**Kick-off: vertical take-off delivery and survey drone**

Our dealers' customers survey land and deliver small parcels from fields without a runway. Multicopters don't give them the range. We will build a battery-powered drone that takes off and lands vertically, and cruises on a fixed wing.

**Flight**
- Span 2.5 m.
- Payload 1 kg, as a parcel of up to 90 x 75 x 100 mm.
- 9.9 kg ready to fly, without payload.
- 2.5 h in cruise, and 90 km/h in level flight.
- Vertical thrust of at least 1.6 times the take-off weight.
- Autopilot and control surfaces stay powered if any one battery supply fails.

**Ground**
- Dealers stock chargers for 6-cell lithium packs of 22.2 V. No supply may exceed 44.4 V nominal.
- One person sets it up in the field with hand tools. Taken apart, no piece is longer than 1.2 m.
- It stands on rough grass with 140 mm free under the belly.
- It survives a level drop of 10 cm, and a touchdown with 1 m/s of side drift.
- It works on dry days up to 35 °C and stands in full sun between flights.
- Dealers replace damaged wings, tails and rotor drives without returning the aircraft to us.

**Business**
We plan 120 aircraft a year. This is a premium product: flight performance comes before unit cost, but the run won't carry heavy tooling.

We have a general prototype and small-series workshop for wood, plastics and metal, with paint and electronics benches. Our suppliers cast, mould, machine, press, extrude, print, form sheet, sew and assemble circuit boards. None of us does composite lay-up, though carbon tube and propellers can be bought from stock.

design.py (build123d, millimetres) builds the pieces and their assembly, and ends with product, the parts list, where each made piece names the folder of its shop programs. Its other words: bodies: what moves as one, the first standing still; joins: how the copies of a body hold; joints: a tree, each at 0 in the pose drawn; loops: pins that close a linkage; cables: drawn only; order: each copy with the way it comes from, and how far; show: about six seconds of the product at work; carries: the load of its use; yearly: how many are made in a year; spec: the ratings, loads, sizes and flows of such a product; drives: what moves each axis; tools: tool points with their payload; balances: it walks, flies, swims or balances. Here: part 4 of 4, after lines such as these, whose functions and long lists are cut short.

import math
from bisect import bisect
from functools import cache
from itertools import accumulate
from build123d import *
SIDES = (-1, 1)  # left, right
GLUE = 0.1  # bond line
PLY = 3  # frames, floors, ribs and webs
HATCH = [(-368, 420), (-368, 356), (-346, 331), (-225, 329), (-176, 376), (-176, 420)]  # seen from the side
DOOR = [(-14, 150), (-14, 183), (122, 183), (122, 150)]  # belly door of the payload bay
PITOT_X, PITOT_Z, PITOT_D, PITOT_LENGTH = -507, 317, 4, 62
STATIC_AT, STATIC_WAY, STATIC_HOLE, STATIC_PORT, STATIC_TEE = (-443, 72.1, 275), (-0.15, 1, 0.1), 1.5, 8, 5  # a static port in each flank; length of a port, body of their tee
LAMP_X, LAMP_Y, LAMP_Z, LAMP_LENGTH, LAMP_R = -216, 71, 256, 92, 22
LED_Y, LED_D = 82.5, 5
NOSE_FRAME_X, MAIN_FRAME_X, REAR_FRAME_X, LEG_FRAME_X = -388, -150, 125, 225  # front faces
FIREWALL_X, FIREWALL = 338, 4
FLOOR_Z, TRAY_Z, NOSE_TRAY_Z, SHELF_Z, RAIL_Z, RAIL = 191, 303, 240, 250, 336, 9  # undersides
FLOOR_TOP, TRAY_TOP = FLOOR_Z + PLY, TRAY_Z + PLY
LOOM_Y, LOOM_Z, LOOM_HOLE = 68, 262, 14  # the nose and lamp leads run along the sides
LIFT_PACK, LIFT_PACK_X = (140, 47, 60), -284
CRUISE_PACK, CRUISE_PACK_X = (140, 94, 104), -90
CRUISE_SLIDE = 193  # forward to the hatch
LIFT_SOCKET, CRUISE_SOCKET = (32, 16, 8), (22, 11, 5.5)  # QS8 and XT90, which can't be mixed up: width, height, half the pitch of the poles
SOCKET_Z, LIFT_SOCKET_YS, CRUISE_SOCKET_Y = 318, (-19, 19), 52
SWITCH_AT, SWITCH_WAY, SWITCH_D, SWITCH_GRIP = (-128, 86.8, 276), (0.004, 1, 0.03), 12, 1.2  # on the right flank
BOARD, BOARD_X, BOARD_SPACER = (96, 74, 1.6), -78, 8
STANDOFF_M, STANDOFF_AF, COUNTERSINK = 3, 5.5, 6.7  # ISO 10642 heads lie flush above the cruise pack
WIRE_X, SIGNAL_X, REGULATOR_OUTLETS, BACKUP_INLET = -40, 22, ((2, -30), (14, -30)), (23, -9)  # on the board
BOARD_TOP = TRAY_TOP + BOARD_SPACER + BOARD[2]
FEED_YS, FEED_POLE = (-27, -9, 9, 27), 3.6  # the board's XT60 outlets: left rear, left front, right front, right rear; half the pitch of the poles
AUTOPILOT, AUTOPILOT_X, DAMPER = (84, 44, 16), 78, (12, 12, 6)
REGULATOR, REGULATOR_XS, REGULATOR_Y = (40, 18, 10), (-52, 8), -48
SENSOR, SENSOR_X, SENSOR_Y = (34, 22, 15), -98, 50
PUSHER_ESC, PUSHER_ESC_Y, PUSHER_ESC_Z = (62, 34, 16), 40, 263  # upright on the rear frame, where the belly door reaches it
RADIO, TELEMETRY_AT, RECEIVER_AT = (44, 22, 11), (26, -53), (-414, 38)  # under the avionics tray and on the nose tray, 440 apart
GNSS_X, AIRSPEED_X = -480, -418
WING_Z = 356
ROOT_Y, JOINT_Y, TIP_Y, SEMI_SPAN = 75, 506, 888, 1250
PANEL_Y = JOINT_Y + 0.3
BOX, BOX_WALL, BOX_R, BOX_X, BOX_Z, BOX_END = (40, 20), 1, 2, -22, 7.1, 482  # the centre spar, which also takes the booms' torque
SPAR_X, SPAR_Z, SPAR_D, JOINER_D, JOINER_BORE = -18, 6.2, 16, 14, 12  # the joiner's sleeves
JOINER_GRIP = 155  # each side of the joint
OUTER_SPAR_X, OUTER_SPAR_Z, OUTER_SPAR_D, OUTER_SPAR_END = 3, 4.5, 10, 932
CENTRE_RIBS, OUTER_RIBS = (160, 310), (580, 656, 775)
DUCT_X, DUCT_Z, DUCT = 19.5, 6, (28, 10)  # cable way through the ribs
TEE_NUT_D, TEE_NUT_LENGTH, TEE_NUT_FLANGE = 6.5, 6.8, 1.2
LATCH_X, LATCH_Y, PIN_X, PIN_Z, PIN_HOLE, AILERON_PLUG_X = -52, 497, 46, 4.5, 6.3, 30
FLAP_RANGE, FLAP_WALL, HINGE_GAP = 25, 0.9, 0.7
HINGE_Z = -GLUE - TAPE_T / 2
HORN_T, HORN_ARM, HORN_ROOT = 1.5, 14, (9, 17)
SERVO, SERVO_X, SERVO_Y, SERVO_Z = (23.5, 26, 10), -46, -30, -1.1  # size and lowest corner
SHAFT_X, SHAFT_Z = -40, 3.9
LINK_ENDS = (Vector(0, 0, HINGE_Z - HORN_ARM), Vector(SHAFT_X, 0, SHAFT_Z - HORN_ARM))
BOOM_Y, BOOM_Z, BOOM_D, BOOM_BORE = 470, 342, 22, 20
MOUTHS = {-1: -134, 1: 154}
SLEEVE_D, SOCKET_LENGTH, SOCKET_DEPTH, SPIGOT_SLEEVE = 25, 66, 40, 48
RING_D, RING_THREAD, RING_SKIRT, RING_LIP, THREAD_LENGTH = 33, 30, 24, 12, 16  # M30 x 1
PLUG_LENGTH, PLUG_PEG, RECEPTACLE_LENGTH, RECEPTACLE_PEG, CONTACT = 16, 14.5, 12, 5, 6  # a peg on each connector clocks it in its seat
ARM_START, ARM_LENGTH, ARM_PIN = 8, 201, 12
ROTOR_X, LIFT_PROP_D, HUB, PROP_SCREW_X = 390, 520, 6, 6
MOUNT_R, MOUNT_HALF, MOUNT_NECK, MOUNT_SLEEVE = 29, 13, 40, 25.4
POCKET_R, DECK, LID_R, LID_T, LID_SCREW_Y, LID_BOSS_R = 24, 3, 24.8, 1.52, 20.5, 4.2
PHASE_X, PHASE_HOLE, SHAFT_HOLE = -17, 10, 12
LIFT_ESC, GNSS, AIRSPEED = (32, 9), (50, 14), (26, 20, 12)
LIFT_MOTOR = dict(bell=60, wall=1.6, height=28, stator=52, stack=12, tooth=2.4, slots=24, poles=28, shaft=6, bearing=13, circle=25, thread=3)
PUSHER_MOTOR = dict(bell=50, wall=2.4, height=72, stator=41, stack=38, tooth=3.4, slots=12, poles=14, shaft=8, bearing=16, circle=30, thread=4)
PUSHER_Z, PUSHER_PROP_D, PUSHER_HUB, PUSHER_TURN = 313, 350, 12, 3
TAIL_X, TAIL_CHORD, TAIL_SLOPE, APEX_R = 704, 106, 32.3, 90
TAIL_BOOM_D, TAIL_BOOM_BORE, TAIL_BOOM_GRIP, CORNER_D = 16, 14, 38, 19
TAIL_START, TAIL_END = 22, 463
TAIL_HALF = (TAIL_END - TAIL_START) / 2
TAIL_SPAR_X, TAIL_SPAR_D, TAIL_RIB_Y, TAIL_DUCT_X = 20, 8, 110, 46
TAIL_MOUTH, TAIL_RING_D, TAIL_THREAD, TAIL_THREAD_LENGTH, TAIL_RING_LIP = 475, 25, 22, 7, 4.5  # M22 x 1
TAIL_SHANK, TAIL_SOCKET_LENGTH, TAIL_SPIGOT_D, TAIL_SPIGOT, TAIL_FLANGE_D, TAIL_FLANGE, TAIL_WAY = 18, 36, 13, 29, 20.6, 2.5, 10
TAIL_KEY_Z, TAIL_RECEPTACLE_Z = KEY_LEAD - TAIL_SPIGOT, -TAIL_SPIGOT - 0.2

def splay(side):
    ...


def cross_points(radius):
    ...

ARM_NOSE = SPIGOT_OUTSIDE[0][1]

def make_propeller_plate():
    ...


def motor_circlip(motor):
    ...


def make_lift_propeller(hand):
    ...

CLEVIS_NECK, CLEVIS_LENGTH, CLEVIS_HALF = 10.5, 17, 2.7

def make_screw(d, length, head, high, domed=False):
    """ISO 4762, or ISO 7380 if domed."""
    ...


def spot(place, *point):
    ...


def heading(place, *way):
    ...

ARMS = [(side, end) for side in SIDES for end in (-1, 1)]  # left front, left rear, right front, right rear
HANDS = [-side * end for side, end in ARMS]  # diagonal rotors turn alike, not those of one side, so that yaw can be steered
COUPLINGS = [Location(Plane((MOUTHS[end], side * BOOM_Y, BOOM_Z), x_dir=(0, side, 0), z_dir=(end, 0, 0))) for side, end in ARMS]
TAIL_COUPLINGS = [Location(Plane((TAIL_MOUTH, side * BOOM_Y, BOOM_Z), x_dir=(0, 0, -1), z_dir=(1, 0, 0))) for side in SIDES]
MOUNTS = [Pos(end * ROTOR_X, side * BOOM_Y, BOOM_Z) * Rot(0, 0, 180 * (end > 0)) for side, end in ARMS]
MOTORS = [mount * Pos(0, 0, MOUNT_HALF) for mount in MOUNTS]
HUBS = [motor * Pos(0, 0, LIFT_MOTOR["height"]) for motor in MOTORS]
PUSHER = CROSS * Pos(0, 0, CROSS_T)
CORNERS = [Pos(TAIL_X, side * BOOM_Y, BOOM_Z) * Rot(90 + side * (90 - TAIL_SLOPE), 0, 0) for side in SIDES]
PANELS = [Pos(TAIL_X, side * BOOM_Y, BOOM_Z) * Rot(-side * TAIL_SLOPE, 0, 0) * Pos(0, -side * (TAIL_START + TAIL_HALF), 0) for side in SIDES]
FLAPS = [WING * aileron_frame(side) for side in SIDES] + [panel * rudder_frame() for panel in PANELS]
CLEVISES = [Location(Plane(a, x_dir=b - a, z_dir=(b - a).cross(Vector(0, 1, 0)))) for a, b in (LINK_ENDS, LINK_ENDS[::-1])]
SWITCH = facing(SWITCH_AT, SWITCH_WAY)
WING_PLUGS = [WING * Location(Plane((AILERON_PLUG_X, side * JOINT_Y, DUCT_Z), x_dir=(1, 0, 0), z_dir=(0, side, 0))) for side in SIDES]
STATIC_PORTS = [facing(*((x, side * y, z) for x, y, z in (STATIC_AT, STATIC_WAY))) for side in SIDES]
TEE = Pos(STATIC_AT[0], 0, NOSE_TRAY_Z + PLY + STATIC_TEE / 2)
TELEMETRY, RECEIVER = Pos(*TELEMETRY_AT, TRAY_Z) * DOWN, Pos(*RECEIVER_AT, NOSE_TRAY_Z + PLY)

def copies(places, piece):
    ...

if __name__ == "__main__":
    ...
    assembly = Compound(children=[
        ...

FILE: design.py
        *copies(MOTORS, motor_circlip(LIFT_MOTOR)),  # Lift circlip
        *copies([hub for hub, hand in zip(HUBS, HANDS) if hand > 0], make_lift_propeller(1)),  # Propeller CCW
        *copies([hub for hub, hand in zip(HUBS, HANDS) if hand < 0], make_lift_propeller(-1)),  # Propeller CW
        *copies([hub * Pos(0, 0, HUB) for hub in HUBS], make_propeller_plate()),  # Propeller plate
        *copies([hub * Pos(way * PROP_SCREW_X, 0, HUB + LID_T) for hub in HUBS for way in SIDES], make_screw(3, 12, 5.7, 1.65, True)),  # Propeller screw
    ])


# ---- The product

def named(piece, *numbers):
    return [f"{piece}-{k}" for k in numbers or (1,)]


def some(piece, k, count):
    """The k-th set of that many copies."""
    return named(piece, *range(count * (k - 1) + 1, count * k + 1))


def each(k, *pieces):
    return [f"{piece}-{k}" for piece in pieces]


def made(name, material, finish, **more):
    return {name: {"folder": name.lower().replace(" ", "_"), "material": material, "finish": finish, **more}}


def unit(name, sold_as, material, finish, grams, **more):
    return {name: {"bought": sold_as, "material": material, "finish": finish, "grams": grams, **more}}


def thread(male, d, pitch, a, b):
    return {"male": male, "d": d, "pitch": pitch, "from": list(a), "to": list(b)}


def carbon(name, d, bore, length, more=""):
    return unit(name, f"carbon fibre tube {d:g} x {bore:g}, cut to {length:.0f}{more}", "carbon fibre", "#17181a plastic", round(math.pi / 4 * (d * d - bore * bore) * length * 1.55e-3, 1))


def outrunner(name, motor, sold_as, pitch, grams, bell_threads):
    holes = [thread(False, motor["thread"], pitch, (*at, 0), (*at, 2 * motor["thread"])) for at in cross_points(motor["circle"] / 2)]
    parts = [("base", "aluminium 7075", "black anodised", {"threads": holes}), ("stator", "silicon steel", "blackened steel", {}), ("windings", "copper", "copper", {}), ("bearing", "bearing steel", "steel", {}),
             ("bell", "aluminium and steel", "black anodised", {"threads": bell_threads}), ("magnets", "neodymium", "nickel", {}), ("circlip", "spring steel", "blackened steel", {})]
    return {key: value for (part, material, finish, more), weight in zip(parts, grams) for key, value in unit(f"{name} {part}", sold_as, material, finish, weight, **more).items()}


WHITE, BARE, ALU = "white paint", "#d9d9d4 plastic", "aluminium 6061-T6"
SERVO_NAME = "wing servo 10 mm, metal gears, 7.4 V, 0.7 N m, 0.12 s per 60 deg, with potentiometer and arm"
PIECES = {key: value for entry in [
    *(made(name, "ASA", WHITE) for name in ("Fuselage left", "Fuselage right", "Centre skin upper", "Centre skin lower", "Outer skin upper left", "Outer skin lower left", "Outer skin upper right", "Outer skin lower right",
                                            "Tail skin upper", "Tail skin lower")),
    *(made(name, "PA12", WHITE) for name in ("Wing fairing", "Tail cowl", "Belly door", "Pitot fairing", "Nose leg", "Wing tip left", "Wing tip right", "Aileron", "Ruddervator", "Tail corner socket", "Tail apex left", "Tail apex right",
                                             "Boom seat left", "Boom seat right")),
    *(made(name, "PA12", "#a8861e paint") for name in ("Rear leg", "Leg root left", "Leg root right")), made("Hatch", "PA12", "#b4b4b6 paint"), made("Hatch handle", "PA12", "#6a6a6c paint"),
    *(made(name, "PA12", BARE) for name in ("Hatch rim", "Nose leg pad", "Leg yoke", "Bolt rib", "Root rib left", "Root rib right", "Servo frame", "Nut plate", "Nut bar", "Spar bush", "Nose strip", "Front keel strip",
                                            "Rear keel strip", "Crown strip", "Centre strip left", "Centre strip right", "Outer strip left", "Outer strip right", "Tail strip")),
    made("Port lens", "resin", "#ff3030 plastic"), made("Starboard lens", "resin", "#20c050 plastic"),
    *(made(name, "plywood", "plywood") for name in ("Nose frame", "Main frame", "Rear frame", "Leg frame", "Firewall", "Battery floor", "Payload plate", "Battery stop", "Front stop", "Battery guide", "Avionics tray", "Nose tray",
                                                    "Rear shelf", "Wing rail", "Centre web", "Centre rib inner", "Centre rib outer", "Outer rib A", "Outer rib B", "Outer rib C", "Aileron web", "Tail web", "Tail rib",
                                                    "Front spar web", "Rear spar web", "Nose web")),
    made("Aileron gap strip", "PC", "white plastic"), made("Ruddervator gap strip", "PC", "white plastic"), made("Servo cover", "PC", "white plastic"), made("Horn", "phenolic laminate", "#b08a4a plastic"),
    made("Aileron hinge tape", "fabric", "white fabric", flexible=True), made("Ruddervator hinge tape", "fabric", "white fabric", flexible=True),
    made("Front motor mount", ALU, WHITE), made("Rear motor mount", ALU, WHITE), made("Mount lid", ALU, "aluminium"), made("Propeller plate", ALU, "aluminium"), made("Motor cross", ALU, "aluminium"),
    made("Saddle", ALU, "black anodised"), made("Spinner nut", ALU, "black anodised"), made("Arm spigot", ALU, "black anodised"), made("Tail spigot", ALU, "black anodised"),
    made("Arm socket", ALU, "black anodised", threads=[thread(True, RING_THREAD, 1, (0, 0, 0), (0, 0, -THREAD_LENGTH))]),
    made("Arm ring", ALU, "black anodised", threads=[thread(False, RING_THREAD, 1, (0, 0, -THREAD_LENGTH), (0, 0, 1))]),
    made("Tail socket", ALU, "aluminium", threads=[thread(True, TAIL_THREAD, 1, (0, 0, 0), (0, 0, -TAIL_THREAD_LENGTH))]),
    made("Tail ring", ALU, "red anodised", threads=[thread(False, TAIL_THREAD, 1, (0, 0, -TAIL_THREAD_LENGTH), (0, 0, 0))]),
    made("Distribution board", "FR4", "green plastic"),
    unit("Centre spar", f"rectangular carbon fibre tube {BOX[0]} x {BOX[1]} x {BOX_WALL}, with plies at 0 and 45 degrees, cut to {2 * BOX_END}", "carbon fibre", "#17181a plastic", 169),
    carbon("Joiner sleeve", SPAR_D, JOINER_D, JOINER_GRIP), carbon("Joiner", JOINER_D - GLUE, JOINER_BORE, 2 * JOINER_GRIP, " and ground"),
    carbon("Outer spar", OUTER_SPAR_D, OUTER_SPAR_D - 2, OUTER_SPAR_END - PANEL_Y - 2), carbon("Tail spar", TAIL_SPAR_D, TAIL_SPAR_D - 2, 2 * TAIL_HALF + 20),
    carbon("Tail boom", TAIL_BOOM_D, TAIL_BOOM_BORE, TAIL_X + TAIL_BOOM_GRIP - TAIL_MOUTH - TAIL_FLANGE), carbon("Arm tube", BOOM_D, BOOM_BORE, ARM_LENGTH, " and drilled"),
    carbon("Boom root", BOOM_D, BOOM_BORE, MOUTHS[1] - MOUTHS[-1] - 2 * SOCKET_DEPTH, ", drilled and slotted"),
    outrunner("Lift", LIFT_MOTOR, "brushless outrunner motor 5212, 220 KV, 24 slots 28 poles, 12S 40 A", 0.5, (22, 62, 36, 2.7, 48, 27, 0.2),
              [thread(False, 3, 0.5, (x, 0, LIFT_MOTOR["height"]), (x, 0, LIFT_MOTOR["height"] - 5.5)) for x in (-PROP_SCREW_X, PROP_SCREW_X)]),
    outrunner("Pusher", PUSHER_MOTOR, "brushless outrunner motor 4138, 450 KV, 12 slots 14 poles, 6S 1300 W, with M8 adapter", 0.7, (32, 135, 70, 4, 95, 52, 0.3),
              [thread(True, 8, 1.25, (0, 0, PUSHER_MOTOR["height"] + 10), (0, 0, PUSHER_MOTOR["height"] + 23))]),
    unit("Propeller CCW", "carbon propeller 20.5 x 6.8 in, two blades, anticlockwise", "carbon fibre", "#3c3c3e plastic", 38),
    unit("Propeller CW", "carbon propeller 20.5 x 6.8 in, two blades, clockwise", "carbon fibre", "#3c3c3e plastic", 38),
    unit("Pusher propeller", "carbon pusher propeller 14 x 12 in, two blades", "carbon fibre", "#2a2a2c plastic", 32),
    unit("Lift controller", "round brushless speed controller 12S, limits at 40 A", "FR4 and aluminium", "black plastic", 26),
    unit("Pusher controller", "brushless speed controller 6S 80 A", "FR4 and aluminium", "black anodised", 62),
    unit("Servo", SERVO_NAME, "aluminium", "red anodised", 19), unit("Servo arm", SERVO_NAME, "steel", "steel", 1.5),
    unit("Clevis", "aluminium clevis M2", "aluminium", "aluminium", 0.8, threads=[thread(False, 2, 0.4, (CLEVIS_LENGTH, 0, 0), (CLEVIS_NECK, 0, 0)), thread(False, 2, 0.4, (0, -HORN_T / 2 - 0.1, 0), (0, -CLEVIS_HALF, 0))]),
    unit("Lift battery", "lithium polymer pack 6S 22.2 V 5.6 Ah 25 C, with a 60 V 140 A protection board for use in series, and thermistor", "lithium cells", "#24304a plastic", 800),
    unit("Cruise battery", "lithium pack 6S 22.2 V 30 Ah, with protection board and thermistor", "lithium cells", "#2b5fa8 plastic", 2800),
    unit("Pack strap", "hook-and-loop battery strap 20 x 400", "fabric", "black fabric", 7, flexible=True), unit("Cross strap", "hook-and-loop strap 20 x 240, in two halves", "fabric", "black fabric", 4, flexible=True),
    unit("Pack belt", "hook-and-loop battery strap 20 x 550", "fabric", "black fabric", 9, flexible=True), unit("Payload strap", "hook-and-loop strap 20 x 450", "fabric", "black fabric", 7.5, flexible=True),
    unit("Pull ribbon", "battery pull band of polyester ribbon 20 x 0.5, 470 round, with a finger loop", "fabric", "#c0281e fabric", 4, flexible=True),
    unit("Battery pad", "self-adhesive polyurethane foam strip 100 x 10 x 6, 10 kPa at a quarter pressed, faced with PTFE tape", "foam", "black rubber", 0.5),
    unit("Grommet", "push-in rubber grommet with a tapered lip, 14 x 10, for a 3 mm panel", "rubber", "black rubber", 1.2, flexible=True),
    unit("Slot liner", "rubber edge strip 1 x 1.8, cut to 85", "rubber", "black rubber", 0.3), unit("Cable bush", "flanged nylon bush 10 x 8 x 3", "PA6", "black plastic", 0.25),
    *(unit(name, "closed-end blind rivet 3 x 6, aluminium, for grips of 1.5 to 3.5", "aluminium AlMg3.5", "aluminium", 0.3, set=True) for name in ("Sleeve rivet", "Front mount rivet", "Rear mount rivet")),
    unit("Battery socket", "QS8-S socket in a flanged panel holder, 110 A lasting", "PA6 and brass", "black plastic", 14), unit("Battery plug", "QS8-S anti-spark plug, 110 A lasting", "PA6 and brass", "black plastic", 14),
    unit("Cruise socket", "XT90 socket in a flanged panel holder, 90 A", "PA6 and brass", "#e8c020 plastic", 8), unit("Cruise plug", "XT90-S anti-spark plug, 90 A", "PA6 and brass", "#e8c020 plastic", 8),
    unit("Arm receptacle", "blind-mate round receptacle 20 mm with a locating peg, 2 x 40 A and 5 x 3 A, contacts floating 0.3", "PA6 and brass", "black plastic", 6),
    unit("Arm plug", "blind-mate round plug 17 mm with a locating peg, 2 x 40 A and 5 x 3 A", "PA6 and brass", "black plastic", 5.5),
    *(unit(f"{place} receptacle", "blind-mate round receptacle 10 mm with a locating peg, 3 x 5 A, contacts floating 0.3", "PA6 and brass", "black plastic", 1.5) for place in ("Wing", "Tail")),
    *(unit(f"{place} plug", "blind-mate round plug 10 mm with a locating peg, 3 x 5 A", "PA6 and brass", "black plastic", 1.8) for place in ("Wing", "Tail")),
    unit("Autopilot", "autopilot 5 V 3 W with gyros, accelerometers, barometer, 14 signal outputs and two lamp outputs of 20 mA", "ABS and FR4", "#e07020 plastic", 60),
    unit("Damper", "self-adhesive silicone gel damper 12 x 12 x 6", "silicone", "#60a0e0 rubber", 1),
    unit("Regulator", "switching regulator 12 to 60 V in, 5.3 or 7.4 V 8 A out", "FR4", "black plastic", 16), unit("Cruise current sensor", "Hall current and voltage sensor module 100 A, with a tap fused at 5 A", "FR4", "black plastic", 22),
    unit("Telemetry radio", "telemetry radio 900 MHz 5 V 1 W with aerial", "FR4", "#8a8d92 plastic", 22), unit("Control receiver", "radio control receiver 2.4 GHz 5 V with aerial", "FR4", "black plastic", 14),
    unit("Satellite receiver", "satellite receiver with compass, 5 V", "ABS and FR4", "black plastic", 33), unit("Airspeed sensor", "differential pressure sensor, 5 V", "FR4", "black plastic", 6),
    unit("Pitot tube", "pitot tube 4 x 62", "stainless steel", "blackened steel", 3),
    unit("Static port", "static port with a bonding flange, for 3 mm hose", "aluminium", "aluminium", 0.2), unit("Static tee", "hose tee for 3 mm hose", "PA6", "white plastic", 0.2),
    unit("Standoff", "hexagon standoff M3 x 8, female-female, 5.5 across flats, brass", "brass", "brass", 1.41, threads=[thread(False, STANDOFF_M, 0.5, (0, 0, z), (0, 0, BOARD_SPACER / 2)) for z in (0, BOARD_SPACER)]),
    unit("Arming switch", "panel push button 12 mm, momentary, flush, 2 A", "stainless steel 304", "stainless steel", 5.8, threads=[thread(True, SWITCH_D, 0.75, (0, 0, 0), (0, 0, -12))]),
    unit("Switch nut", "panel nut M12 x 0.75", "nickel brass", "nickel", 1.1, threads=[thread(False, SWITCH_D, 0.75, (0, 0, -SWITCH_GRIP), (0, 0, -SWITCH_GRIP - 3))]),
    unit("Tee nut", "tee nut M5 x 8, round flange 17, for bonding", "mild steel", "zinc steel", 2.7, threads=[thread(False, 5, 0.8, (0, 0, -TEE_NUT_FLANGE), (0, 0, TEE_NUT_LENGTH))]),
    {"Port lamp": {"bought": "LED 5", "finish": "#ff3030 plastic"}, "Starboard lamp": {"bought": "LED 5", "finish": "#20c050 plastic"}},
    *({name: {"bought": size}} for size, names in {
        "MAGNET 8x3": ["Hatch magnet"], "ROD M2x18": ["Pushrod"], "TAPPING 2.2x9.5": ["Servo screw"], "ISO2338 2x4": ["Arm key"], "ISO2338 2x6": ["Tail key"], "ISO2338 6x30": ["Locating pin"],
        "ISO7380 M4x16": ["Door screw", "Leg screw"], "ISO7380 M4x14": ["Cross screw"], "ISO7380 M3x16": ["Cowl screw"], "ISO7380 M3x12": ["Propeller screw"], "ISO7380 M3x10": ["Panel screw"], "ISO7380 M3x8": ["Apex screw", "Lid screw"],
        "ISO7380 M3x5": ["Board screw"], "ISO7380 M3x4": ["Saddle key"], "ISO4762 M5x25": ["Wing bolt"], "ISO4762 M4x10": ["Pusher screw"], "ISO4762 M3x10": ["Saddle screw"], "ISO4762 M3x8": ["Motor screw"], "ISO4762 M2x8": ["Clevis screw"],
        "ORING 28x1.5": ["Arm O-ring"], "ORING 20x2.5": ["Tail O-ring"], "ISO10642 M3x6": ["Standoff screw"], "ISO4032 M2": ["Pushrod nut", "Clevis nut"], "ISO7089 M5": ["Wing washer"], "ISO7089 M8": ["Pusher washer"],
        "INSERT M4x6": ["Leg insert", "Door insert", "Cross insert"], "INSERT M3x6": ["Panel insert", "Saddle insert", "Cowl insert"], "INSERT M3x4": ["Apex insert"]}.items() for name in names),
] for key, value in entry.items()}

SIDE_NAMES = ("left", "right")
ROTORS = [f"{SIDE_NAMES[side > 0]} {'rear' if end > 0 else 'front'} rotor" for side, end in ARMS]
SURFACES = [f"{side} {kind}" for kind in ("aileron", "ruddervator") for side in SIDE_NAMES]
SURFACE_COPIES = [(kind, k) for kind in ("Aileron", "Ruddervator") for k in (1, 2)]
PROPELLERS = [f"Propeller {'CCW' if hand > 0 else 'CW'}-{k // 2 + 1}" for k, hand in enumerate(HANDS)]
MOUNT_COPIES = [f"{'Rear' if end > 0 else 'Front'} motor mount-{1 + (side > 0)}" for side, end in ARMS]
SHELLS = each(1, "Fuselage left", "Fuselage right")
UPPER_SKINS = [f"Outer skin upper {side}-1" for side in SIDE_NAMES] + named("Tail skin upper", 1, 2)
LOWER_SKINS = [f"Outer skin lower {side}-1" for side in SIDE_NAMES] + named("Tail skin lower", 1, 2)
PUSHER_MOTOR_COPIES = each(1, "Pusher base", "Pusher stator", "Pusher windings", "Pusher bell", "Pusher magnets", "Pusher circlip") + named("Pusher bearing", 1, 2)
X, Y, Z, NOT_X, NOT_Y, NOT_Z = [1, 0, 0], [0, 1, 0], [0, 0, 1], [-1, 0, 0], [0, -1, 0], [0, 0, -1]

bodies, joints, loops, drives, joins, order, cables = {"airframe": []}, [], [], [], [], [], []


def join(how, first, *others):
    joins.extend([first, other, how] for other in others)


def put(names, way=None, travel=40, **more):
    return {"put": [names] if isinstance(names, str) else names, **({"from": list(way), "travel": travel} if way else {}), **more}


def group(name, *steps):
    order.append({"group": name, "steps": list(steps)})
    return "@" + name


# At the take-off mass of 12.3 kg, with 1 kg of payload:
#   Hover takes 30 N a rotor, at 3,750 rpm and 0.82 N m. At the peak torque of 1.6 N m the propellers turn at 5,230 rpm and lift 232 N in all; "speed" is the motors' own at rated torque.
#   The wing of 0.38 m2 stalls at 21 m/s, so the rotors stop only above 24 m/s. It cruises at 25 m/s on about 320 W, and can pull 1.8 g at the top speed of 28 m/s, where the pusher gives 24 N against 10 N of drag.
#   The centre spar and its skins hold each boom with about 1,000 N m/rad: full pitch control, 23 N m, twists it 1.3 degrees. At full thrust the centre skins carry 1.9 MPa, under half of what buckles them.
#   Each rear foot carries 29 N and its leg root 8 MPa; a drop of 10 cm makes that 36 MPa, against 48 of strength.
#   The centre of gravity lies 8 mm ahead of the rotors' centre and 46 mm ahead of the neutral point.
# Axes. Each rotor is driven directly; each servo works its surface through a parallelogram of arm, pushrod and horn.
for k, (rotor, motor, hand) in enumerate(zip(ROTORS, MOTORS, HANDS), 1):
    bodies[rotor] = each(k, "Lift bell", "Lift magnets", "Lift circlip", "Propeller plate") + [PROPELLERS[k - 1]] + some("Propeller screw", k, 2)
    joints.append({"name": rotor, "type": "hinge", "on": "airframe", "moves": rotor, "at": spot(motor, 0, 0, 10), "axis": [0, 0, hand]})
    drives.append({"joint": rotor, "by": each(k, "Lift stator", "Lift magnets"), "rated": 0.9, "peak": 1.6, "speed": 48000})
bodies["pusher"] = each(1, "Pusher bell", "Pusher magnets", "Pusher circlip", "Pusher propeller", "Pusher washer", "Spinner nut")
joints.append({"name": "pusher", "type": "hinge", "on": "airframe", "moves": "pusher", "at": spot(PUSHER, 0, 0, 30), "axis": X})
drives.append({"joint": "pusher", "by": each(1, "Pusher stator", "Pusher magnets"), "rated": 1.0, "peak": 1.2, "speed": 51000})
for k, (surface, flap_place, (kind, n)) in enumerate(zip(SURFACES, FLAPS, SURFACE_COPIES), 1):
    axis, arm, link = heading(flap_place, 0, 1, 0), surface + " servo", surface + " pushrod"
    bodies.update({surface: each(n, kind, kind + " gap strip") + each(k, "Horn"), arm: each(k, "Servo arm"), link: each(k, "Pushrod") + some("Pushrod nut", k, 2) + some("Clevis", k, 2) + some("Clevis screw", k, 2) + some("Clevis nut", k, 2)})
    joints += [{"name": surface, "type": "hinge", "on": "airframe", "moves": surface, "at": spot(flap_place, 0, 0, HINGE_Z), "axis": axis, "range": [-FLAP_RANGE, FLAP_RANGE], "flexes": f"{kind} hinge tape-{n}"},
               {"name": arm, "type": "hinge", "on": "airframe", "moves": arm, "at": spot(flap_place, SHAFT_X, -5, SHAFT_Z), "axis": axis},
               {"name": link, "type": "hinge", "on": surface, "moves": link, "at": spot(flap_place, *LINK_ENDS[0]), "axis": axis}]
    loops.append({"between": [link, arm], "at": spot(flap_place, *LINK_ENDS[1]), "axis": axis})
    drives.append({"joint": surface, "by": each(k, "Servo", "Servo arm"), "rated": 0.5, "peak": 0.7, "speed": 500})


# Fuselage: the plywood structure is built on the bench, then closed in by the two shells, which lap on the seam strips. The pusher's controller and the radios go in afterwards, through door and hatch.
for shell in SHELLS:
    join("glue", shell, *each(1, "Nose frame", "Main frame", "Rear frame", "Leg frame", "Firewall", "Battery floor", "Payload plate", "Nose tray", "Rear shelf", "Hatch rim", "Nose leg pad", "Leg yoke", "Pitot fairing"))
    join("glue", shell, *each(1, "Nose strip", "Front keel strip", "Rear keel strip", "Crown strip"))
join("glue", SHELLS[0], SHELLS[1], "Wing rail-1", "Port lens-1", "Static port-1")
join("glue", SHELLS[1], "Wing rail-2", "Starboard lens-1", "Static port-2")
join("glue", "Main frame-1", *each(1, "Battery floor", "Payload plate", "Avionics tray", "Front keel strip", "Cruise socket"), *named("Wing rail", 1, 2), *named("Battery socket", 1, 2))
join("glue", "Rear frame-1", *each(1, "Payload plate", "Avionics tray", "Rear shelf", "Crown strip", "Pusher controller"), *named("Wing rail", 1, 2))
join("glue", "Nose frame-1", *each(1, "Battery floor", "Nose tray", "Nose leg pad"))
join("glue", "Leg frame-1", *each(1, "Rear shelf", "Leg yoke", "Crown strip"))
join("glue", "Payload plate-1", "Battery stop-1", *named("Nut bar", 1, 2), *named("Battery guide", 1, 2))
join("glue", "Battery floor-1", "Front stop-1")
join("rests", "Cruise battery-1", "Payload plate-1")  # between its guides and under the pads, with the cross straps drawing it against the stop
join("tie", "Pull ribbon-1", "Cruise battery-1")
join("tie", "Pack belt-1", "Front stop-1", *named("Lift battery", 1, 2))
join("glue", "Firewall-1", *each(1, "Nut plate", "Rear shelf", "Leg yoke"))
join("press", "Nut plate-1", *some("Cross insert", 1, 4), *some("Cowl insert", 1, 2))
join("glue", "Avionics tray-1", "Battery stop-1", "Cruise current sensor-1", "Telemetry radio-1", *named("Regulator", 1, 2), *some("Damper", 1, 4), *named("Battery pad", 1, 2))
join("glue", "Autopilot-1", *some("Damper", 1, 4))
join("glue", "Nose tray-1", *each(1, "Satellite receiver", "Airspeed sensor", "Static tee", "Control receiver"))
join("glue", "Pitot fairing-1", "Pitot tube-1")
join("glue", "Port lens-1", "Port lamp-1")
join("glue", "Starboard lens-1", "Starboard lamp-1")
join("glue", "Hatch-1", "Hatch handle-1")
join("glue", "Hatch-1", *some("Hatch magnet", 1, 2))
join("glue", "Hatch rim-1", *some("Hatch magnet", 2, 2))
join("press", "Nose leg pad-1", *some("Leg insert", 1, 4))
join("press", "Leg yoke-1", *named("Leg insert", *range(5, 13)))
join("press", "Cruise plug-1", "Cruise socket-1")
for k in (1, 2):
    join("press", f"Battery plug-{k}", f"Battery socket-{k}")
    join("tie", f"Payload strap-{k}", "Belly door-1")
    join("tie", f"Pack strap-{k}", *named("Lift battery", 1, 2))
    join("glue", f"Pack strap-{k}", "Battery floor-1")
    join("glue", f"Cross strap-{k}", "Main frame-1")
    join("press", f"Nut bar-{k}", *some("Door insert", k, 2))
    join("glue", f"Wing rail-{k}", *named("Tee nut", k, k + 2))
    join("magnet", *named("Hatch magnet", k, k + 2))
    join("glue", f"Rear leg-{k}", f"Leg root {SIDE_NAMES[k - 1]}-1")

tray = group("tray", put("Avionics tray-1"), put(some("Standoff", 1, 4), Z), put(some("Standoff screw", 1, 4) + named("Battery pad", 1, 2), NOT_Z), put("Distribution board-1", Z), put(some("Board screw", 1, 4), Z),
             put(some("Damper", 1, 4) + named("Regulator", 1, 2) + ["Cruise current sensor-1"], Z), put("Autopilot-1", Z))
rails = [group(f"{side} rail", put(f"Wing rail-{k}"), put(named("Tee nut", k, k + 2), NOT_Z)) for k, side in enumerate(SIDE_NAMES, 1)]
nose_pad = group("nose pad", put("Nose leg pad-1"), put(some("Leg insert", 1, 4), NOT_Z))
yoke = group("yoke", put("Leg yoke-1"), put(named("Leg insert", 5, 6), NOT_Y), put(named("Leg insert", 9, 10), Y), put(named("Leg insert", 7, 8, 11, 12), NOT_Z))
main_frame = group("main frame", put("Main frame-1"), put(named("Battery socket", 1, 2) + ["Cruise socket-1"] + named("Grommet", 1, 2), NOT_X))
nut_bars = [group(f"{place} nut bar", put(f"Nut bar-{k}"), put(some("Door insert", k, 2), NOT_Z)) for k, place in enumerate(("front", "rear"), 1)]
firewall = group("firewall", put("Nut plate-1"), put(some("Cross insert", 1, 4) + some("Cowl insert", 1, 2), X), put("Firewall-1", X))
structure = group("structure", put("Payload plate-1"), put(["Battery stop-1"] + named("Battery guide", 1, 2), Z), *(put(bar, Z) for bar in nut_bars), put(tray, Z),
                  put(main_frame, NOT_X), *(put(rail, X) for rail in rails), put("Rear frame-1", X), put("Battery floor-1", NOT_X), put("Front stop-1", Z), put("Nose frame-1", NOT_X),
                  put("Nose tray-1", NOT_X), put(nose_pad, NOT_X), put(each(1, "Satellite receiver", "Airspeed sensor", "Static tee"), Z), put("Rear shelf-1", X), put("Leg frame-1", X, 130), put(yoke, X, 130),
                  put(firewall, X), put("Front keel strip-1", NOT_Z), put("Crown strip-1", Z))
left_shell = group("left shell", put(SHELLS[0]), put("Static port-1", Y))
cruise_pack = group("cruise pack", put("Cruise battery-1"), put("Pull ribbon-1", in_place="tied"))
door = group("door", put("Belly door-1"), put(named("Payload strap", 1, 2), in_place="threaded"))
pusher = group("pusher drive", put("Motor cross-1"), put(PUSHER_MOTOR_COPIES, X), put(some("Pusher screw", 1, 4), NOT_X))
lamps = [group(f"{side} lamp", put(f"{side} lens-1"), put(f"{side} lamp-1", way)) for side, way in (("Port", Y), ("Starboard", NOT_Y))]
hatch = group("hatch", put("Hatch-1"), put("Hatch handle-1", Z), put(some("Hatch magnet", 1, 2), NOT_Z))
hatch_rim = group("hatch rim", put("Hatch rim-1"), put(some("Hatch magnet", 2, 2), Z))
legs = [group(f"{name} leg", put(f"Leg root {name}-1"), put(f"Rear leg-{k}", heading(splay(side), 0.2, 0, -1))) for k, (side, name) in enumerate(zip(SIDES, SIDE_NAMES), 1)]

centre_ribs = [each(k, "Bolt rib", "Centre rib inner", "Centre rib outer") + [f"Boom seat {side}-1"] for k, side in enumerate(SIDE_NAMES, 1)]
centre_webs = [each(k, "Front spar web", "Rear spar web", "Nose web") + [f"Centre strip {side}-1"] for k, side in enumerate(SIDE_NAMES, 1)]
for sheet in each(1, "Centre skin upper", "Centre skin lower"):
    join("glue", sheet, "Centre web-1", *centre_ribs[0], *centre_ribs[1], *centre_webs[0], *centre_webs[1])
join("glue", "Centre skin upper-1", "Centre skin lower-1", "Wing fairing-1")
for k, (ribs, webs) in enumerate(zip(centre_ribs, centre_webs), 1):
    join("glue", "Centre spar-1", *ribs, *webs[:2], f"Spar bush-{k}")
    join("glue", f"Joiner sleeve-{k + 2}", f"Spar bush-{k}", ribs[3])
    join("glue", "Centre web-1", *ribs[:3])
    for web in webs:
        join("glue", web, *ribs[1:3])
seats, roots = [], []
for k, (side, name) in enumerate(zip(SIDES, SIDE_NAMES), 1):
    seat, out = f"Boom seat {name}-1", [0, side, 0]
    join("press", seat, *some("Saddle insert", k, 4))
    join("glue", seat, f"Wing receptacle-{k}", f"Boom root-{k}")
    join("glue", f"Boom root-{k}", *some("Arm socket", k, 2), *some("Arm receptacle", k, 2), f"Slot liner-{k}")
    seats.append(group(f"{name} seat", put(seat), put(some("Saddle insert", k, 4), NOT_Z), put(f"Wing receptacle-{k}", out)))
    roots.append(group(f"{name} boom root", put(f"Boom root-{k}"), *(put(f"{piece}-{2 * k - 1 + n}", way) for piece in ("Arm receptacle", "Arm socket", "Arm O-ring") for n, way in enumerate((NOT_X, X))),
                       put(named("Sleeve rivet", 4 * k - 3, 4 * k - 1) + some("Arm key", k, 2), out), put(f"Slot liner-{k}", Z)))
sleeves = [group(f"{name} sleeve", put(f"Joiner sleeve-{k + 2}"), put(f"Spar bush-{k}", [0, -side, 0])) for k, (side, name) in enumerate(zip(SIDES, SIDE_NAMES), 1)]
spars = group("centre structure", put("Centre spar-1"), *(put(piece, [0, side, 0], 480) for side, sleeve, ribs, seat in zip(SIDES, sleeves, centre_ribs, seats) for piece in (sleeve, ribs[0], seat)),
              put(named("Front spar web", 1, 2), NOT_X, 120), put(named("Rear spar web", 1, 2), X, 120), put(centre_ribs[0][1:3] + centre_ribs[1][1:3], Z), put(named("Nose web", 1, 2), NOT_Z), put("Centre web-1", X, 70),
              *(put(webs[3], NOT_X) for webs in centre_webs))
centre = group("centre wing", put("Centre skin lower-1"), put(spars, Z), put("Centre skin upper-1", Z), *(put(root, NOT_Z) for root in roots), put(some("Saddle", 1, 4), NOT_Z), put(some("Saddle screw", 1, 8) + some("Saddle key", 1, 4), NOT_Z))


def control(k):
    """The steps that hinge one surface to its closed panel and give it its servo."""
    (kind, n), place = SURFACE_COPIES[k - 1], FLAPS[k - 1]
    down, aft, ends = heading(place, 0, 0, -1), heading(place, 1, 0, 0), [place * end for end in CLEVISES]
    surface, strip, tape = each(n, kind, kind + " gap strip", kind + " hinge tape")
    join("glue", surface, strip, tape, f"Horn-{k}")
    join("glue", LOWER_SKINS[k - 1], tape, f"Servo frame-{k}", UPPER_SKINS[k - 1])
    flap_group = group(SURFACES[k - 1], put(surface), put(strip, heading(place, -0.3, 0, 1)), put(f"Horn-{k}", down))
    link = group(SURFACES[k - 1] + " link", put(f"Pushrod-{k}"), *(put(copy, heading(end, -1, 0, 0), 15) for piece in ("Pushrod nut", "Clevis") for copy, end in zip(some(piece, k, 2), ends)))
    return [put(flap_group, aft), put(tape, path=[heading(place, 0, 0, -1), heading(place, -14, 0, 0), heading(place, 0, 0, -30)]), put(f"Servo frame-{k}", down), put(each(k, "Servo", "Servo arm"), down), put(f"Servo cover-{k}", down),
            put(some("Servo screw", k, 3), down), put(link, down),
            *(put(copy, heading(end, 0, way, 0), 15) for piece, way in (("Clevis screw", 1), ("Clevis nut", -1)) for copy, end in zip(some(piece, k, 2), ends))]


# Outer wing panels
panels = []
for k, (side, name) in enumerate(zip(SIDES, SIDE_NAMES), 1):
    out, inward = [0, side, 0], [0, -side, 0]
    root, tip, strip, ribs = f"Root rib {name}-1", f"Wing tip {name}-1", f"Outer strip {name}-1", each(k, "Outer rib A", "Outer rib B", "Outer rib C")
    for sheet in (UPPER_SKINS[k - 1], LOWER_SKINS[k - 1]):
        join("glue", sheet, root, tip, strip, *ribs)
    join("glue", strip, *ribs)
    join("glue", f"Aileron web-{k}", LOWER_SKINS[k - 1], UPPER_SKINS[k - 1], *ribs)
    join("glue", f"Outer spar-{k}", root, tip, *ribs)
    join("glue", f"Joiner sleeve-{k}", root, f"Joiner-{k}", *ribs[:2])
    join("glue", root, *each(k, "Locating pin", "Wing plug"))
    join("press", root, f"Panel insert-{k}")
    inside = group(f"{name} panel structure", put(root), put(f"Panel insert-{k}", NOT_Z), put(each(k, "Locating pin", "Wing plug", "Joiner sleeve"), inward, 170), put(f"Outer spar-{k}", out), *(put(rib, out, 370) for rib in ribs),
                   put(strip, NOT_X), put(tip, out, 70), put(f"Aileron web-{k}", X), put(f"Joiner-{k}", inward, 170))
    panels.append(group(f"{name} wing panel", put(LOWER_SKINS[k - 1]), put(inside, Z), put(UPPER_SKINS[k - 1], Z), *control(k)))

# Rotor arms
arms = []
for k, (side, end) in enumerate(ARMS, 1):
    mount, out, inward, tail_k = MOUNT_COPIES[k - 1], [end, 0, 0], [-end, 0, 0], 1 + (side > 0)
    join("glue", f"Arm tube-{k}", mount, f"Arm spigot-{k}")
    join("glue", f"Arm spigot-{k}", f"Arm plug-{k}")
    join("glue", f"Mount lid-{k}", f"Lift controller-{k}")
    join("glue", f"Arm socket-{k}", f"Arm key-{k}")
    join("glue", mount, f"Cable bush-{k}")
    mount_rivet = mount.replace("motor mount", "mount rivet")
    join("stake", f"Sleeve rivet-{2 * k - 1}", f"Boom root-{tail_k}")
    join("stake", f"Sleeve rivet-{2 * k}", f"Arm tube-{k}")
    join("stake", mount_rivet, f"Arm tube-{k}")
    lid = group(ROTORS[k - 1] + " lid", put(f"Mount lid-{k}"), put(f"Lift controller-{k}", Z))
    tail_end = []
    if end > 0:
        join("glue", f"Tail socket-{tail_k}", mount, f"Tail receptacle-{tail_k}")
        join("glue", f"Tail key-{tail_k}", f"Tail socket-{tail_k}", mount)
        socket = group(ROTORS[k - 1] + " tail socket", put(f"Tail socket-{tail_k}"), put(f"Tail receptacle-{tail_k}", NOT_X))
        tail_end = [put(socket, X), put(f"Tail key-{tail_k}", NOT_Z), put(f"Tail O-ring-{tail_k}", X, 50)]
    arms.append(group(ROTORS[k - 1] + " arm", put(f"Arm spigot-{k}"), put(f"Arm plug-{k}", inward), put(f"Arm ring-{k}", out, 80), put(f"Arm tube-{k}", out, 50), put(f"Sleeve rivet-{2 * k}", [0, side, 0]), put(mount, out, 50),
                      put([mount_rivet, f"Cable bush-{k}"], NOT_Z), *tail_end, put(each(k, "Lift base", "Lift stator", "Lift windings", "Lift bell", "Lift magnets", "Lift circlip") + some("Lift bearing", k, 2), Z),
                      put(some("Motor screw", k, 4), NOT_Z), put(lid, NOT_Z), put(some("Lid screw", k, 2), NOT_Z)))

# Tail: two halves that meet at the apex. Its booms are bonded on their spigots in the master jig, so that both keyways stand true; the rings go on the booms first.
halves, tail_spigots = [], []
for k, (side, name) in enumerate(zip(SIDES, SIDE_NAMES), 1):
    up, rising, falling = heading(PANELS[k - 1], 0, 0, 1), heading(CORNERS[k - 1], 0, 1, 0), heading(CORNERS[k - 1], 0, -1, 0)
    corner, apex, ribs = f"Tail corner socket-{k}", f"Tail apex {name}-1", some("Tail rib", k, 2)
    for sheet in (UPPER_SKINS[k + 1], LOWER_SKINS[k + 1]):
        join("glue", sheet, corner, apex, f"Tail web-{k}", f"Tail strip-{k}", *ribs)
    join("glue", f"Tail spar-{k}", corner, apex, *ribs)
    join("glue", f"Tail web-{k}", *ribs)
    join("glue", f"Tail strip-{k}", *ribs)
    join("glue", f"Tail boom-{k}", corner, f"Tail spigot-{k}")
    join("glue", f"Tail spigot-{k}", f"Tail plug-{k}")
    inside = group(f"{name} tail structure", put(f"Tail spar-{k}"), *(put(rib, rising, 360) for rib in ribs[::-side]), put(corner, falling), put(apex, rising), put(f"Tail web-{k}", X), put(f"Tail strip-{k}", NOT_X))
    halves.append(group(f"{name} tail half", put(LOWER_SKINS[k + 1]), put(inside, up), put(UPPER_SKINS[k + 1], up), *control(k + 2), *([put(named("Apex insert", 1, 2), NOT_Z)] if side < 0 else []),
                        put(f"Tail boom-{k}", NOT_X, 50)))
    tail_spigots.append(group(f"{name} tail spigot", put(f"Tail spigot-{k}"), put(f"Tail plug-{k}", NOT_X)))
join("press", "Tail apex left-1", *named("Apex insert", 1, 2))
whole_tail = group("tail", put(halves[0]), put(halves[1], Y), put(named("Apex screw", 1, 2), NOT_Z), put(named("Tail ring", 1, 2), NOT_X), *(put(spigot, NOT_X) for spigot in tail_spigots))

order += [put(SHELLS[1]), put("Arming switch-1", SWITCH_WAY), put("Switch nut-1", heading(SWITCH, 0, 0, -1)), put("Static port-2", NOT_Y), put(each(1, "Nose strip", "Rear keel strip"), NOT_Y),
          put(structure, NOT_Y, 180), put(hatch_rim, NOT_Y, 100), put(left_shell, NOT_Y, 100), put("Pitot fairing-1", Z), put("Pitot tube-1", NOT_X, 80), put(lamps[0], NOT_Y), put(lamps[1], Y),
          put("Pusher controller-1", path=[[-30, 0, 0], [0, -PUSHER_ESC_Y, 0], [0, 0, -150]]), put("Telemetry radio-1", path=[[0, 0, -5], [20, -TELEMETRY_AT[1], 0], [0, 0, -150]]),
          put("Control receiver-1", path=[[0, -15, 14], [120, 0, 0], [0, 0, 150]]),
          put("Nose leg-1", NOT_Z), put(some("Leg screw", 1, 4), NOT_Z), put(legs[0], [0, -1, -1]), put(legs[1], [0, 1, -1]), put(named("Leg screw", 5, 6), NOT_Y), put(named("Leg screw", 9, 10), Y),
          put(named("Leg screw", 7, 8, 11, 12), NOT_Z), put(pusher, X, 60), put(some("Cross screw", 1, 4), X, 80), put("Tail cowl-1", X, 110), put(some("Cowl screw", 1, 2), X, 50),
          put(centre, Z, 80), put(some("Wing washer", 1, 4), Z), put(some("Wing bolt", 1, 4), Z), put("Wing fairing-1", Z, 60), put(panels[0], NOT_Y, 170), put(panels[1], Y, 170), put(named("Panel screw", 1, 2), NOT_Z),
          *(put(arm, [end, 0, 0], 60) for arm, (_, end) in zip(arms, ARMS)), put(whole_tail, X, 50),
          put(cruise_pack, path=[[-CRUISE_SLIDE, 0, 0], [0, 0, 220]]), put(named("Cross strap", 1, 2), in_place="tied"), put("Lift battery-1", Z, 200), put("Lift battery-2", Z, 200), put(named("Pack strap", 1, 2), in_place="tied"),
          put("Pack belt-1", in_place="tied"), put(named("Battery plug", 1, 2) + ["Cruise plug-1"], path=[[-60, 0, 0], [0, 0, 100]]), put(hatch, turn={"at": [HATCH[0][0], 0, 363], "axis": NOT_Y, "angle": 7}, path=[[4.5, 0, 0.5], [0, 0, 80]]),
          put(door, NOT_Z), put(some("Door screw", 1, 4), NOT_Z),
          put(PROPELLERS, Z), put(some("Propeller plate", 1, 4), Z), put(some("Propeller screw", 1, 8), Z), put("Pusher propeller-1", X), put("Pusher washer-1", X), put("Spinner nut-1", X)]


def cable(d, colours, *corners):
    """A lead through those corners, each rounded to more than three diameters. With several colours it is a bundle of that many cores."""
    points, cores = [Vector(p) for p in corners], colours.split()
    ways = [(b - a).normalized() for a, b in zip(points, points[1:])]
    core_d = d / (1 + 1 / math.sin(math.pi / len(cores))) if len(cores) > 1 else d
    for k, colour in enumerate(cores):
        aside, through = Plane(points[0], z_dir=ways[0]).x_dir.rotate(Axis((0, 0, 0), ways[0]), 360 * k / len(cores)) * (d - core_d) / 2, []
        marks = [(points[0] + aside, ways[0])]
        for corner, before, after in zip(points[1:], ways, ways[1:]):
            bend = before.get_angle(after)
            reach = max(3.2 * d * math.tan(math.radians(bend) / 2), 1)
            marks.append((corner + aside - before * reach, before))
            aside = aside.rotate(Axis((0, 0, 0), before.cross(after)), bend) if bend > 0.01 else aside
            marks.append((corner + aside + after * reach, after))
        for point, way in marks + [(points[-1] + aside, ways[-1])]:
            if not through or (point - Vector(through[-1][1])).length > 1:
                through.append(["airframe", [round(v, 2) for v in point], [round(v, 4) for v in way]])
        cables.append({"d": round(core_d, 2), "finish": colour + " rubber", "through": through})

# Supply rails, and what hangs on them:
#   44 V lift: two 6S 5.6 Ah packs in series, 35 A in hover and 107 A at full thrust on packs that have sagged to 40 V. QS8-S plugs (110 A), 10 AWG to the distribution board (series link and shunt, laid out for 110 A),
#     then from an XT60 outlet two 14 AWG cores (27 A at most) through wing, boom root and arm connector to each 40 A controller, and three 14 AWG phase wires to its motor.
#     The controllers sense the rotor from the windings and brake electrically.
#   22 V cruise: one 6S 30 Ah pack, 60 A at most. XT90-S plug, 10 AWG through the current sensor to the 80 A controller, three phase wires to the pusher.
#   Avionics: two diodes on the board feed both regulators from the lift rail or, if that fails, from the cruise sensor's fused tap (3 A at most), so that the aircraft flies on its wing with either pack alone.
#   5.3 V 3 A, first regulator: autopilot, and from its ports the satellite receiver, airspeed sensor, two radios and the two lamps.
#   7.4 V 8 A, second regulator: the autopilot's servo rail, and by three-wire leads through the wing, arm and tail connectors the four servos (1.2 A each at stall).
#   Throttles: a twisted pair from the autopilot's outputs 1 to 4 through wing, boom root and arm connector to each lift controller, and a lead from output 5 to the pusher's. Outputs 6 to 9 work the servos.
#   Stop: the arming switch and the radio's kill command block all five throttle signals in the autopilot; the three battery plugs isolate the power.
#   Protection: each pack's own board cuts a short circuit, and 3 A fuses on the distribution board guard the regulators. The motors' leads have no other fuse, because one that blew would drop the aircraft.
# Leads are drawn taut and without their small plugs. The wing's feeds, throttle and servo leads have 100 mm of slack to lift the wing by, the pusher's controller and phases 80 mm and bullet plugs, and each servo a plug in its bay
PLUG_X, SOCKET_BACK, PILOT_Z, DUCT_LEVEL = MAIN_FRAME_X - 24, MAIN_FRAME_X + 9, TRAY_TOP + DAMPER[2], WING_Z + DUCT_Z
PILOT_FRONT, PILOT_SIDE, PILOT_TOP = AUTOPILOT_X - AUTOPILOT[0] / 2, AUTOPILOT[1] / 2, PILOT_Z + AUTOPILOT[2]
ESC_X, ESC_TOP, ESC_FOOT = REAR_FRAME_X - PUSHER_ESC[2] / 2, PUSHER_ESC_Z + PUSHER_ESC[0] / 2, PUSHER_ESC_Z - PUSHER_ESC[0] / 2
CRUISE_LEVEL, CRUISE_LEAD_Z, FEED_Z, PHASE_Z = TRAY_TOP + 9, 284, BOARD_TOP + 4.2, 217
FEED_X, FEED_PITCH, THROTTLE_XS, THROTTLE_YS, RUDDER_LEAD_X = 11, 3.6, (8, 25), (13.5, 9), 27.5  # lanes in the wing's duct, and where the front and rear throttle leads leave the autopilot
POLES, PAIR, THROTTLE, SERVO_LEAD = ((-1, "black"), (1, "red")), "red black", "white black", "brown red orange"  # the grey leads are sheathed, with four to six cores
for way, colour in POLES:
    for y in (y + way * LIFT_SOCKET[2] for y in LIFT_SOCKET_YS):
        cable(5, colour, (LIFT_PACK_X + 60, y, FLOOR_TOP + LIFT_PACK[2]), (LIFT_PACK_X + 60, y, SOCKET_Z), (PLUG_X, y, SOCKET_Z))
        cable(5, colour, (SOCKET_BACK, y, SOCKET_Z), (BOARD_X + WIRE_X + 3, y, BOARD_TOP + 2.4))
    y, front = CRUISE_SOCKET_Y + way * CRUISE_SOCKET[2], CRUISE_PACK_X - CRUISE_PACK[0] / 2
    through_sensor, to_controller = SENSOR_Y + way * CRUISE_SOCKET[2], PUSHER_ESC_Y + 2 + way * 4
    cable(5, colour, (front, y - 16, CRUISE_LEAD_Z), (PLUG_X - 22, y - 16, CRUISE_LEAD_Z), (PLUG_X - 22, y, SOCKET_Z), (PLUG_X, y, SOCKET_Z))
    cable(5, colour, (SOCKET_BACK, y, SOCKET_Z), (SENSOR_X - SENSOR[0] / 2, through_sensor, CRUISE_LEVEL))
    cable(5, colour, (SENSOR_X + SENSOR[0] / 2, through_sensor, CRUISE_LEVEL), (-40, through_sensor, CRUISE_LEVEL), (20, to_controller, CRUISE_LEVEL), (ESC_X - 2, to_controller, CRUISE_LEVEL), (ESC_X - 2, to_controller, ESC_TOP))
for n, (y, z) in enumerate(((-17, 0), (0, -17), (17, 0))):
    start = PUSHER_ESC_Y + 7 * (n - 1)
    cable(3.5, "black", (ESC_X, start, ESC_FOOT), (ESC_X, start, PHASE_Z), (REAR_FRAME_X + 18, start, PHASE_Z), (LEG_FRAME_X - 15, 7 * (n - 1), 290), (FIREWALL_X - 20, y, PUSHER_Z + z), (spot(PUSHER, 0, 0, 11.5)[0], y, PUSHER_Z + z))
for (side, end), joint, mount in zip(ARMS, COUPLINGS, MOUNTS):
    rear, boom, up = end > 0, side * BOOM_Y, Vector(0, 0, 2)
    receptacle, plug = (Vector(spot(joint, 0, 0, z)) for z in (-SOCKET_DEPTH - RECEPTACLE_LENGTH, ARM_NOSE + PLUG_LENGTH))
    neck, controller = Vector(spot(mount, 44, 0, 0)), Vector(spot(mount, LIFT_ESC[0] / 2 - 0.4, 0, -6))
    for way, colour in POLES:
        x, y, aside = FEED_X + FEED_PITCH * (2 * rear + (side == way)), side * FEED_YS[2 + rear] + way * FEED_POLE, Vector(0, way * FEED_POLE, 0)
        cable(3.5, colour, (BOARD_X + BOARD[0] / 2, y, FEED_Z), (x, 0.75 * y, FEED_Z), (x, 0.75 * y, DUCT_LEVEL), (x, boom + 2 * way, DUCT_LEVEL), (x, boom + 2 * way, BOOM_Z - 3), receptacle + aside)
        cable(3.5, colour, plug + aside, neck + aside, controller + aside)
    x, y = THROTTLE_XS[rear], side * THROTTLE_YS[rear]
    cable(2, THROTTLE, (PILOT_FRONT, y, PILOT_TOP - 3), (x, y, PILOT_TOP - 3), (x, y, DUCT_LEVEL), (x, boom, DUCT_LEVEL), (x, boom, BOOM_Z + 1.5), receptacle + up)  # throttle: autopilot to the arm's receptacle
    cable(2, THROTTLE, plug + up, neck, controller)  # throttle: the arm's plug to the lift controller
    cable(7.5, "black black black", spot(mount, PHASE_X + 5, 0, LID_T - MOUNT_HALF + LIFT_ESC[1]), spot(mount, PHASE_X, 0, 5), spot(mount, PHASE_X, 0, MOUNT_HALF + 6.7))
for k, side in enumerate(SIDES):
    boom, rear, mount = side * BOOM_Y, COUPLINGS[2 * k + 1], MOUNTS[2 * k + 1]
    lifted = lambda z: tuple(Vector(spot(rear, 0, 0, z)) + (0, 0, 5.5))
    cable(2.5, SERVO_LEAD, (PILOT_FRONT + 4, side * 6, PILOT_TOP), (RUDDER_LEAD_X, side * 12, DUCT_LEVEL), (RUDDER_LEAD_X, boom, DUCT_LEVEL), (RUDDER_LEAD_X, boom, BOOM_Z + 4), lifted(-SOCKET_DEPTH - RECEPTACLE_LENGTH))
    cable(2.5, SERVO_LEAD, lifted(ARM_NOSE + PLUG_LENGTH), spot(mount, 30, 0, 5.5), spot(mount, 8, 0, 3), spot(mount, PHASE_X + 3, 8, 2), spot(mount, -30, 0, 0), spot(TAIL_COUPLINGS[k], 0, 0, TAIL_RECEPTACLE_Z - RECEPTACLE_LENGTH))
    cable(2.5, SERVO_LEAD, (PILOT_FRONT + 6, side * 14, PILOT_TOP), (AILERON_PLUG_X, side * 20, DUCT_LEVEL), spot(WING_PLUGS[k], 0, 0, -RECEPTACLE_LENGTH))
    for place, turning, start in ((FLAPS[k], side < 0, [spot(WING_PLUGS[k], 0, 0, PANEL_Y - JOINT_Y + PLUG_LENGTH), (AILERON_PLUG_X - 2, side * (OUTER_RIBS[0] + 8), DUCT_LEVEL - 1)]),
                                  (FLAPS[k + 2], side > 0, [spot(TAIL_COUPLINGS[k], 0, 0, PLUG_LENGTH - TAIL_SPIGOT), spot(CORNERS[k], TAIL_DUCT_X, 0, 0), spot(CORNERS[k], TAIL_DUCT_X, TAIL_START + TAIL_HALF - TAIL_RIB_Y + 15, 0)])):
        x = SERVO_X + 12
        round_about = [(x - 10, 50, 10.5), (x - 10, 30, 10.5), (x - 16, 0, 10.5), (x - 16, SERVO_Y - 16, 10.5), (x, SERVO_Y - 16, 6.8)] if turning else [(x, SERVO_Y - 24, 7)]
        cable(2.5, SERVO_LEAD, *start, *(spot(place, *p) for p in round_about + [(x, SERVO_Y, 6.8)]))
    cable(2, PAIR, (LAMP_X, side * (LED_Y - 4), LAMP_Z), (LAMP_X, side * LOOM_Y, LOOM_Z - 2.6), (86, side * LOOM_Y, LOOM_Z - 2.6), (86, side * LOOM_Y, PILOT_Z + 12), (86, side * PILOT_SIDE, PILOT_Z + 12))
for start, z, x in (((GNSS_X + 18, -17, NOSE_TRAY_Z + 9), LOOM_Z + 2.8, 70), ((AIRSPEED_X + 8, -10, NOSE_TRAY_Z + 9), LOOM_Z, 78)):
    cable(2.5, "grey", start, (NOSE_FRAME_X - 10, -42, z + 2), (NOSE_FRAME_X + 10, -44, z + 2), (NOSE_FRAME_X + 34, -LOOM_Y, z), (x, -LOOM_Y, z), (x, -LOOM_Y, PILOT_Z + 11), (x, -PILOT_SIDE, PILOT_Z + 11))
cable(2.5, "grey", spot(RECEIVER, RADIO[0] / 2 - 6, 2, RADIO[2]), spot(RECEIVER, RADIO[0] / 2 - 6, 2, 22), (NOSE_FRAME_X + 10, 44, LOOM_Z + 3), (NOSE_FRAME_X + 34, LOOM_Y + 3, LOOM_Z + 1), (68, LOOM_Y + 3, LOOM_Z + 1),
      (68, LOOM_Y + 3, PILOT_Z + 11), (68, PILOT_SIDE, PILOT_Z + 11))
cable(2.5, "grey", spot(TELEMETRY, RADIO[0] / 2, -5, 6), (96, -42, TRAY_Z - 6), (96, -42, PILOT_Z + 10), (96, -PILOT_SIDE, PILOT_Z + 10))
backup = (BOARD_X + BACKUP_INLET[0], BACKUP_INLET[1])
cable(3, PAIR, (SENSOR_X - 8, SENSOR_Y, TRAY_TOP + SENSOR[2]), (SENSOR_X - 8, SENSOR_Y, PILOT_TOP + 4), (*backup, PILOT_TOP + 4), (*backup, BOARD_TOP + 0.5))  # the avionics' second supply
for x, (x0, y), z in zip(REGULATOR_XS, REGULATOR_OUTLETS, (BOARD_TOP + 12, BOARD_TOP + 16)):
    cable(2.5, PAIR, (BOARD_X + x0, y, BOARD_TOP + 0.5), (BOARD_X + x0, y, z), (x - 14, REGULATOR_Y - 3, z), (x - 14, REGULATOR_Y - 3, TRAY_TOP + REGULATOR[2]))
cable(2.5, PAIR, (REGULATOR_XS[0] + 12, REGULATOR_Y + 5, TRAY_TOP + REGULATOR[2]), (REGULATOR_XS[0] + 12, REGULATOR_Y + 5, PILOT_TOP - 2), (48, REGULATOR_Y + 5, PILOT_TOP - 2), (48, -PILOT_SIDE, PILOT_TOP - 5))
cable(3, PAIR, (REGULATOR_XS[1] + REGULATOR[0] / 2, REGULATOR_Y, TRAY_TOP + 6), (58, REGULATOR_Y, PILOT_Z + 4), (58, -PILOT_SIDE, PILOT_Z + 7))
cable(3, "grey", (BOARD_X + SIGNAL_X, 0, BOARD_TOP + 0.7), (BOARD_X + SIGNAL_X, 0, PILOT_TOP), (0, 0, PILOT_TOP), (PILOT_FRONT, 0, PILOT_Z + 9))
cable(2.5, "grey", (SENSOR_X + 8, SENSOR_Y, TRAY_TOP + SENSOR[2]), (SENSOR_X + 8, SENSOR_Y, PILOT_TOP + 2.5), (56, SENSOR_Y, PILOT_TOP), (56, PILOT_SIDE, PILOT_TOP - 5))
cable(2, THROTTLE, (108, PILOT_SIDE, PILOT_Z + 8), (108, 31, PILOT_Z + 8), (ESC_X - 4, 31, ESC_TOP))  # throttle: autopilot to the pusher's controller
for way in SIDES:
    x, z = 78 - way, SWITCH_AT[2] + way
    cable(1, "white", spot(SWITCH, way * 2.5, 0, -23), spot(SWITCH, way * 2.5, 0, -31 - way), (-105, 55, z), (-75, LOOM_Y, z), (x, LOOM_Y, z), (x, LOOM_Y, PILOT_Z + 12), (x, PILOT_SIDE, PILOT_Z + 12))
SENSOR_TOP = NOSE_TRAY_Z + PLY + AIRSPEED[2]
cable(5, "clear", (PITOT_X + PITOT_LENGTH, 0, PITOT_Z), (AIRSPEED_X + 5, 0, PITOT_Z), (AIRSPEED_X + 5, 0, SENSOR_TOP))  # the pitot's hose
for side, port in zip(SIDES, STATIC_PORTS):  # the static hoses: both flanks are joined, so that a sideslip doesn't change the reading
    cable(3, "clear", spot(port, 0, 0, -STATIC_PORT), spot(port, 0, 0, -STATIC_PORT - 8), spot(TEE, 0, side * 40, 0), spot(TEE, 0, side * STATIC_PORT, 0))
cable(3, "clear", spot(TEE, STATIC_PORT, 0, 0), spot(TEE, AIRSPEED_X - AIRSPEED[0] / 2 - STATIC_AT[0], 0, 0))


def flying(lift, push, roll, pitch):
    surfaces = dict(zip(SURFACES, (roll, -roll, pitch, pitch)))
    return {**{rotor: lift for rotor in ROTORS}, "pusher": push, **surfaces}


product = {
    "name": "VTOL fixed-wing drone, 2.5 m",
    "yearly": 120,
    "pieces": PIECES,
    "bodies": bodies,
    "joins": joins,
    "joints": joints,
    "loops": loops,
    "drives": drives,
    "balances": True,
    "tools": [{"on": "Belly door-1", "at": [(DOOR[0][0] + DOOR[-1][0]) / 2, 0, FLOOR_Z], "payload_kg": 1}],
    "carries": [{"on": ["Belly door-1"], "newtons": 21}],
    "cables": cables,
    "order": order,
    "show": [{"move": flying(1440, 0, 0, 0), "seconds": 1.5, "steady": True}, {"move": flying(2520, 1080, 0, -FLAP_RANGE), "seconds": 1.2, "steady": True},
             {"move": flying(2520, 2160, FLAP_RANGE, FLAP_RANGE), "seconds": 1.1, "steady": True}, {"move": flying(2520, 3240, -FLAP_RANGE, 0), "seconds": 1.1, "steady": True},
             {"move": flying(3960, 3600, 0, 0), "seconds": 1.5, "steady": True}],
    "spec": {"size": [None, 2 * SEMI_SPAN, None], "grams": 9900, "volts": 44.4},
}
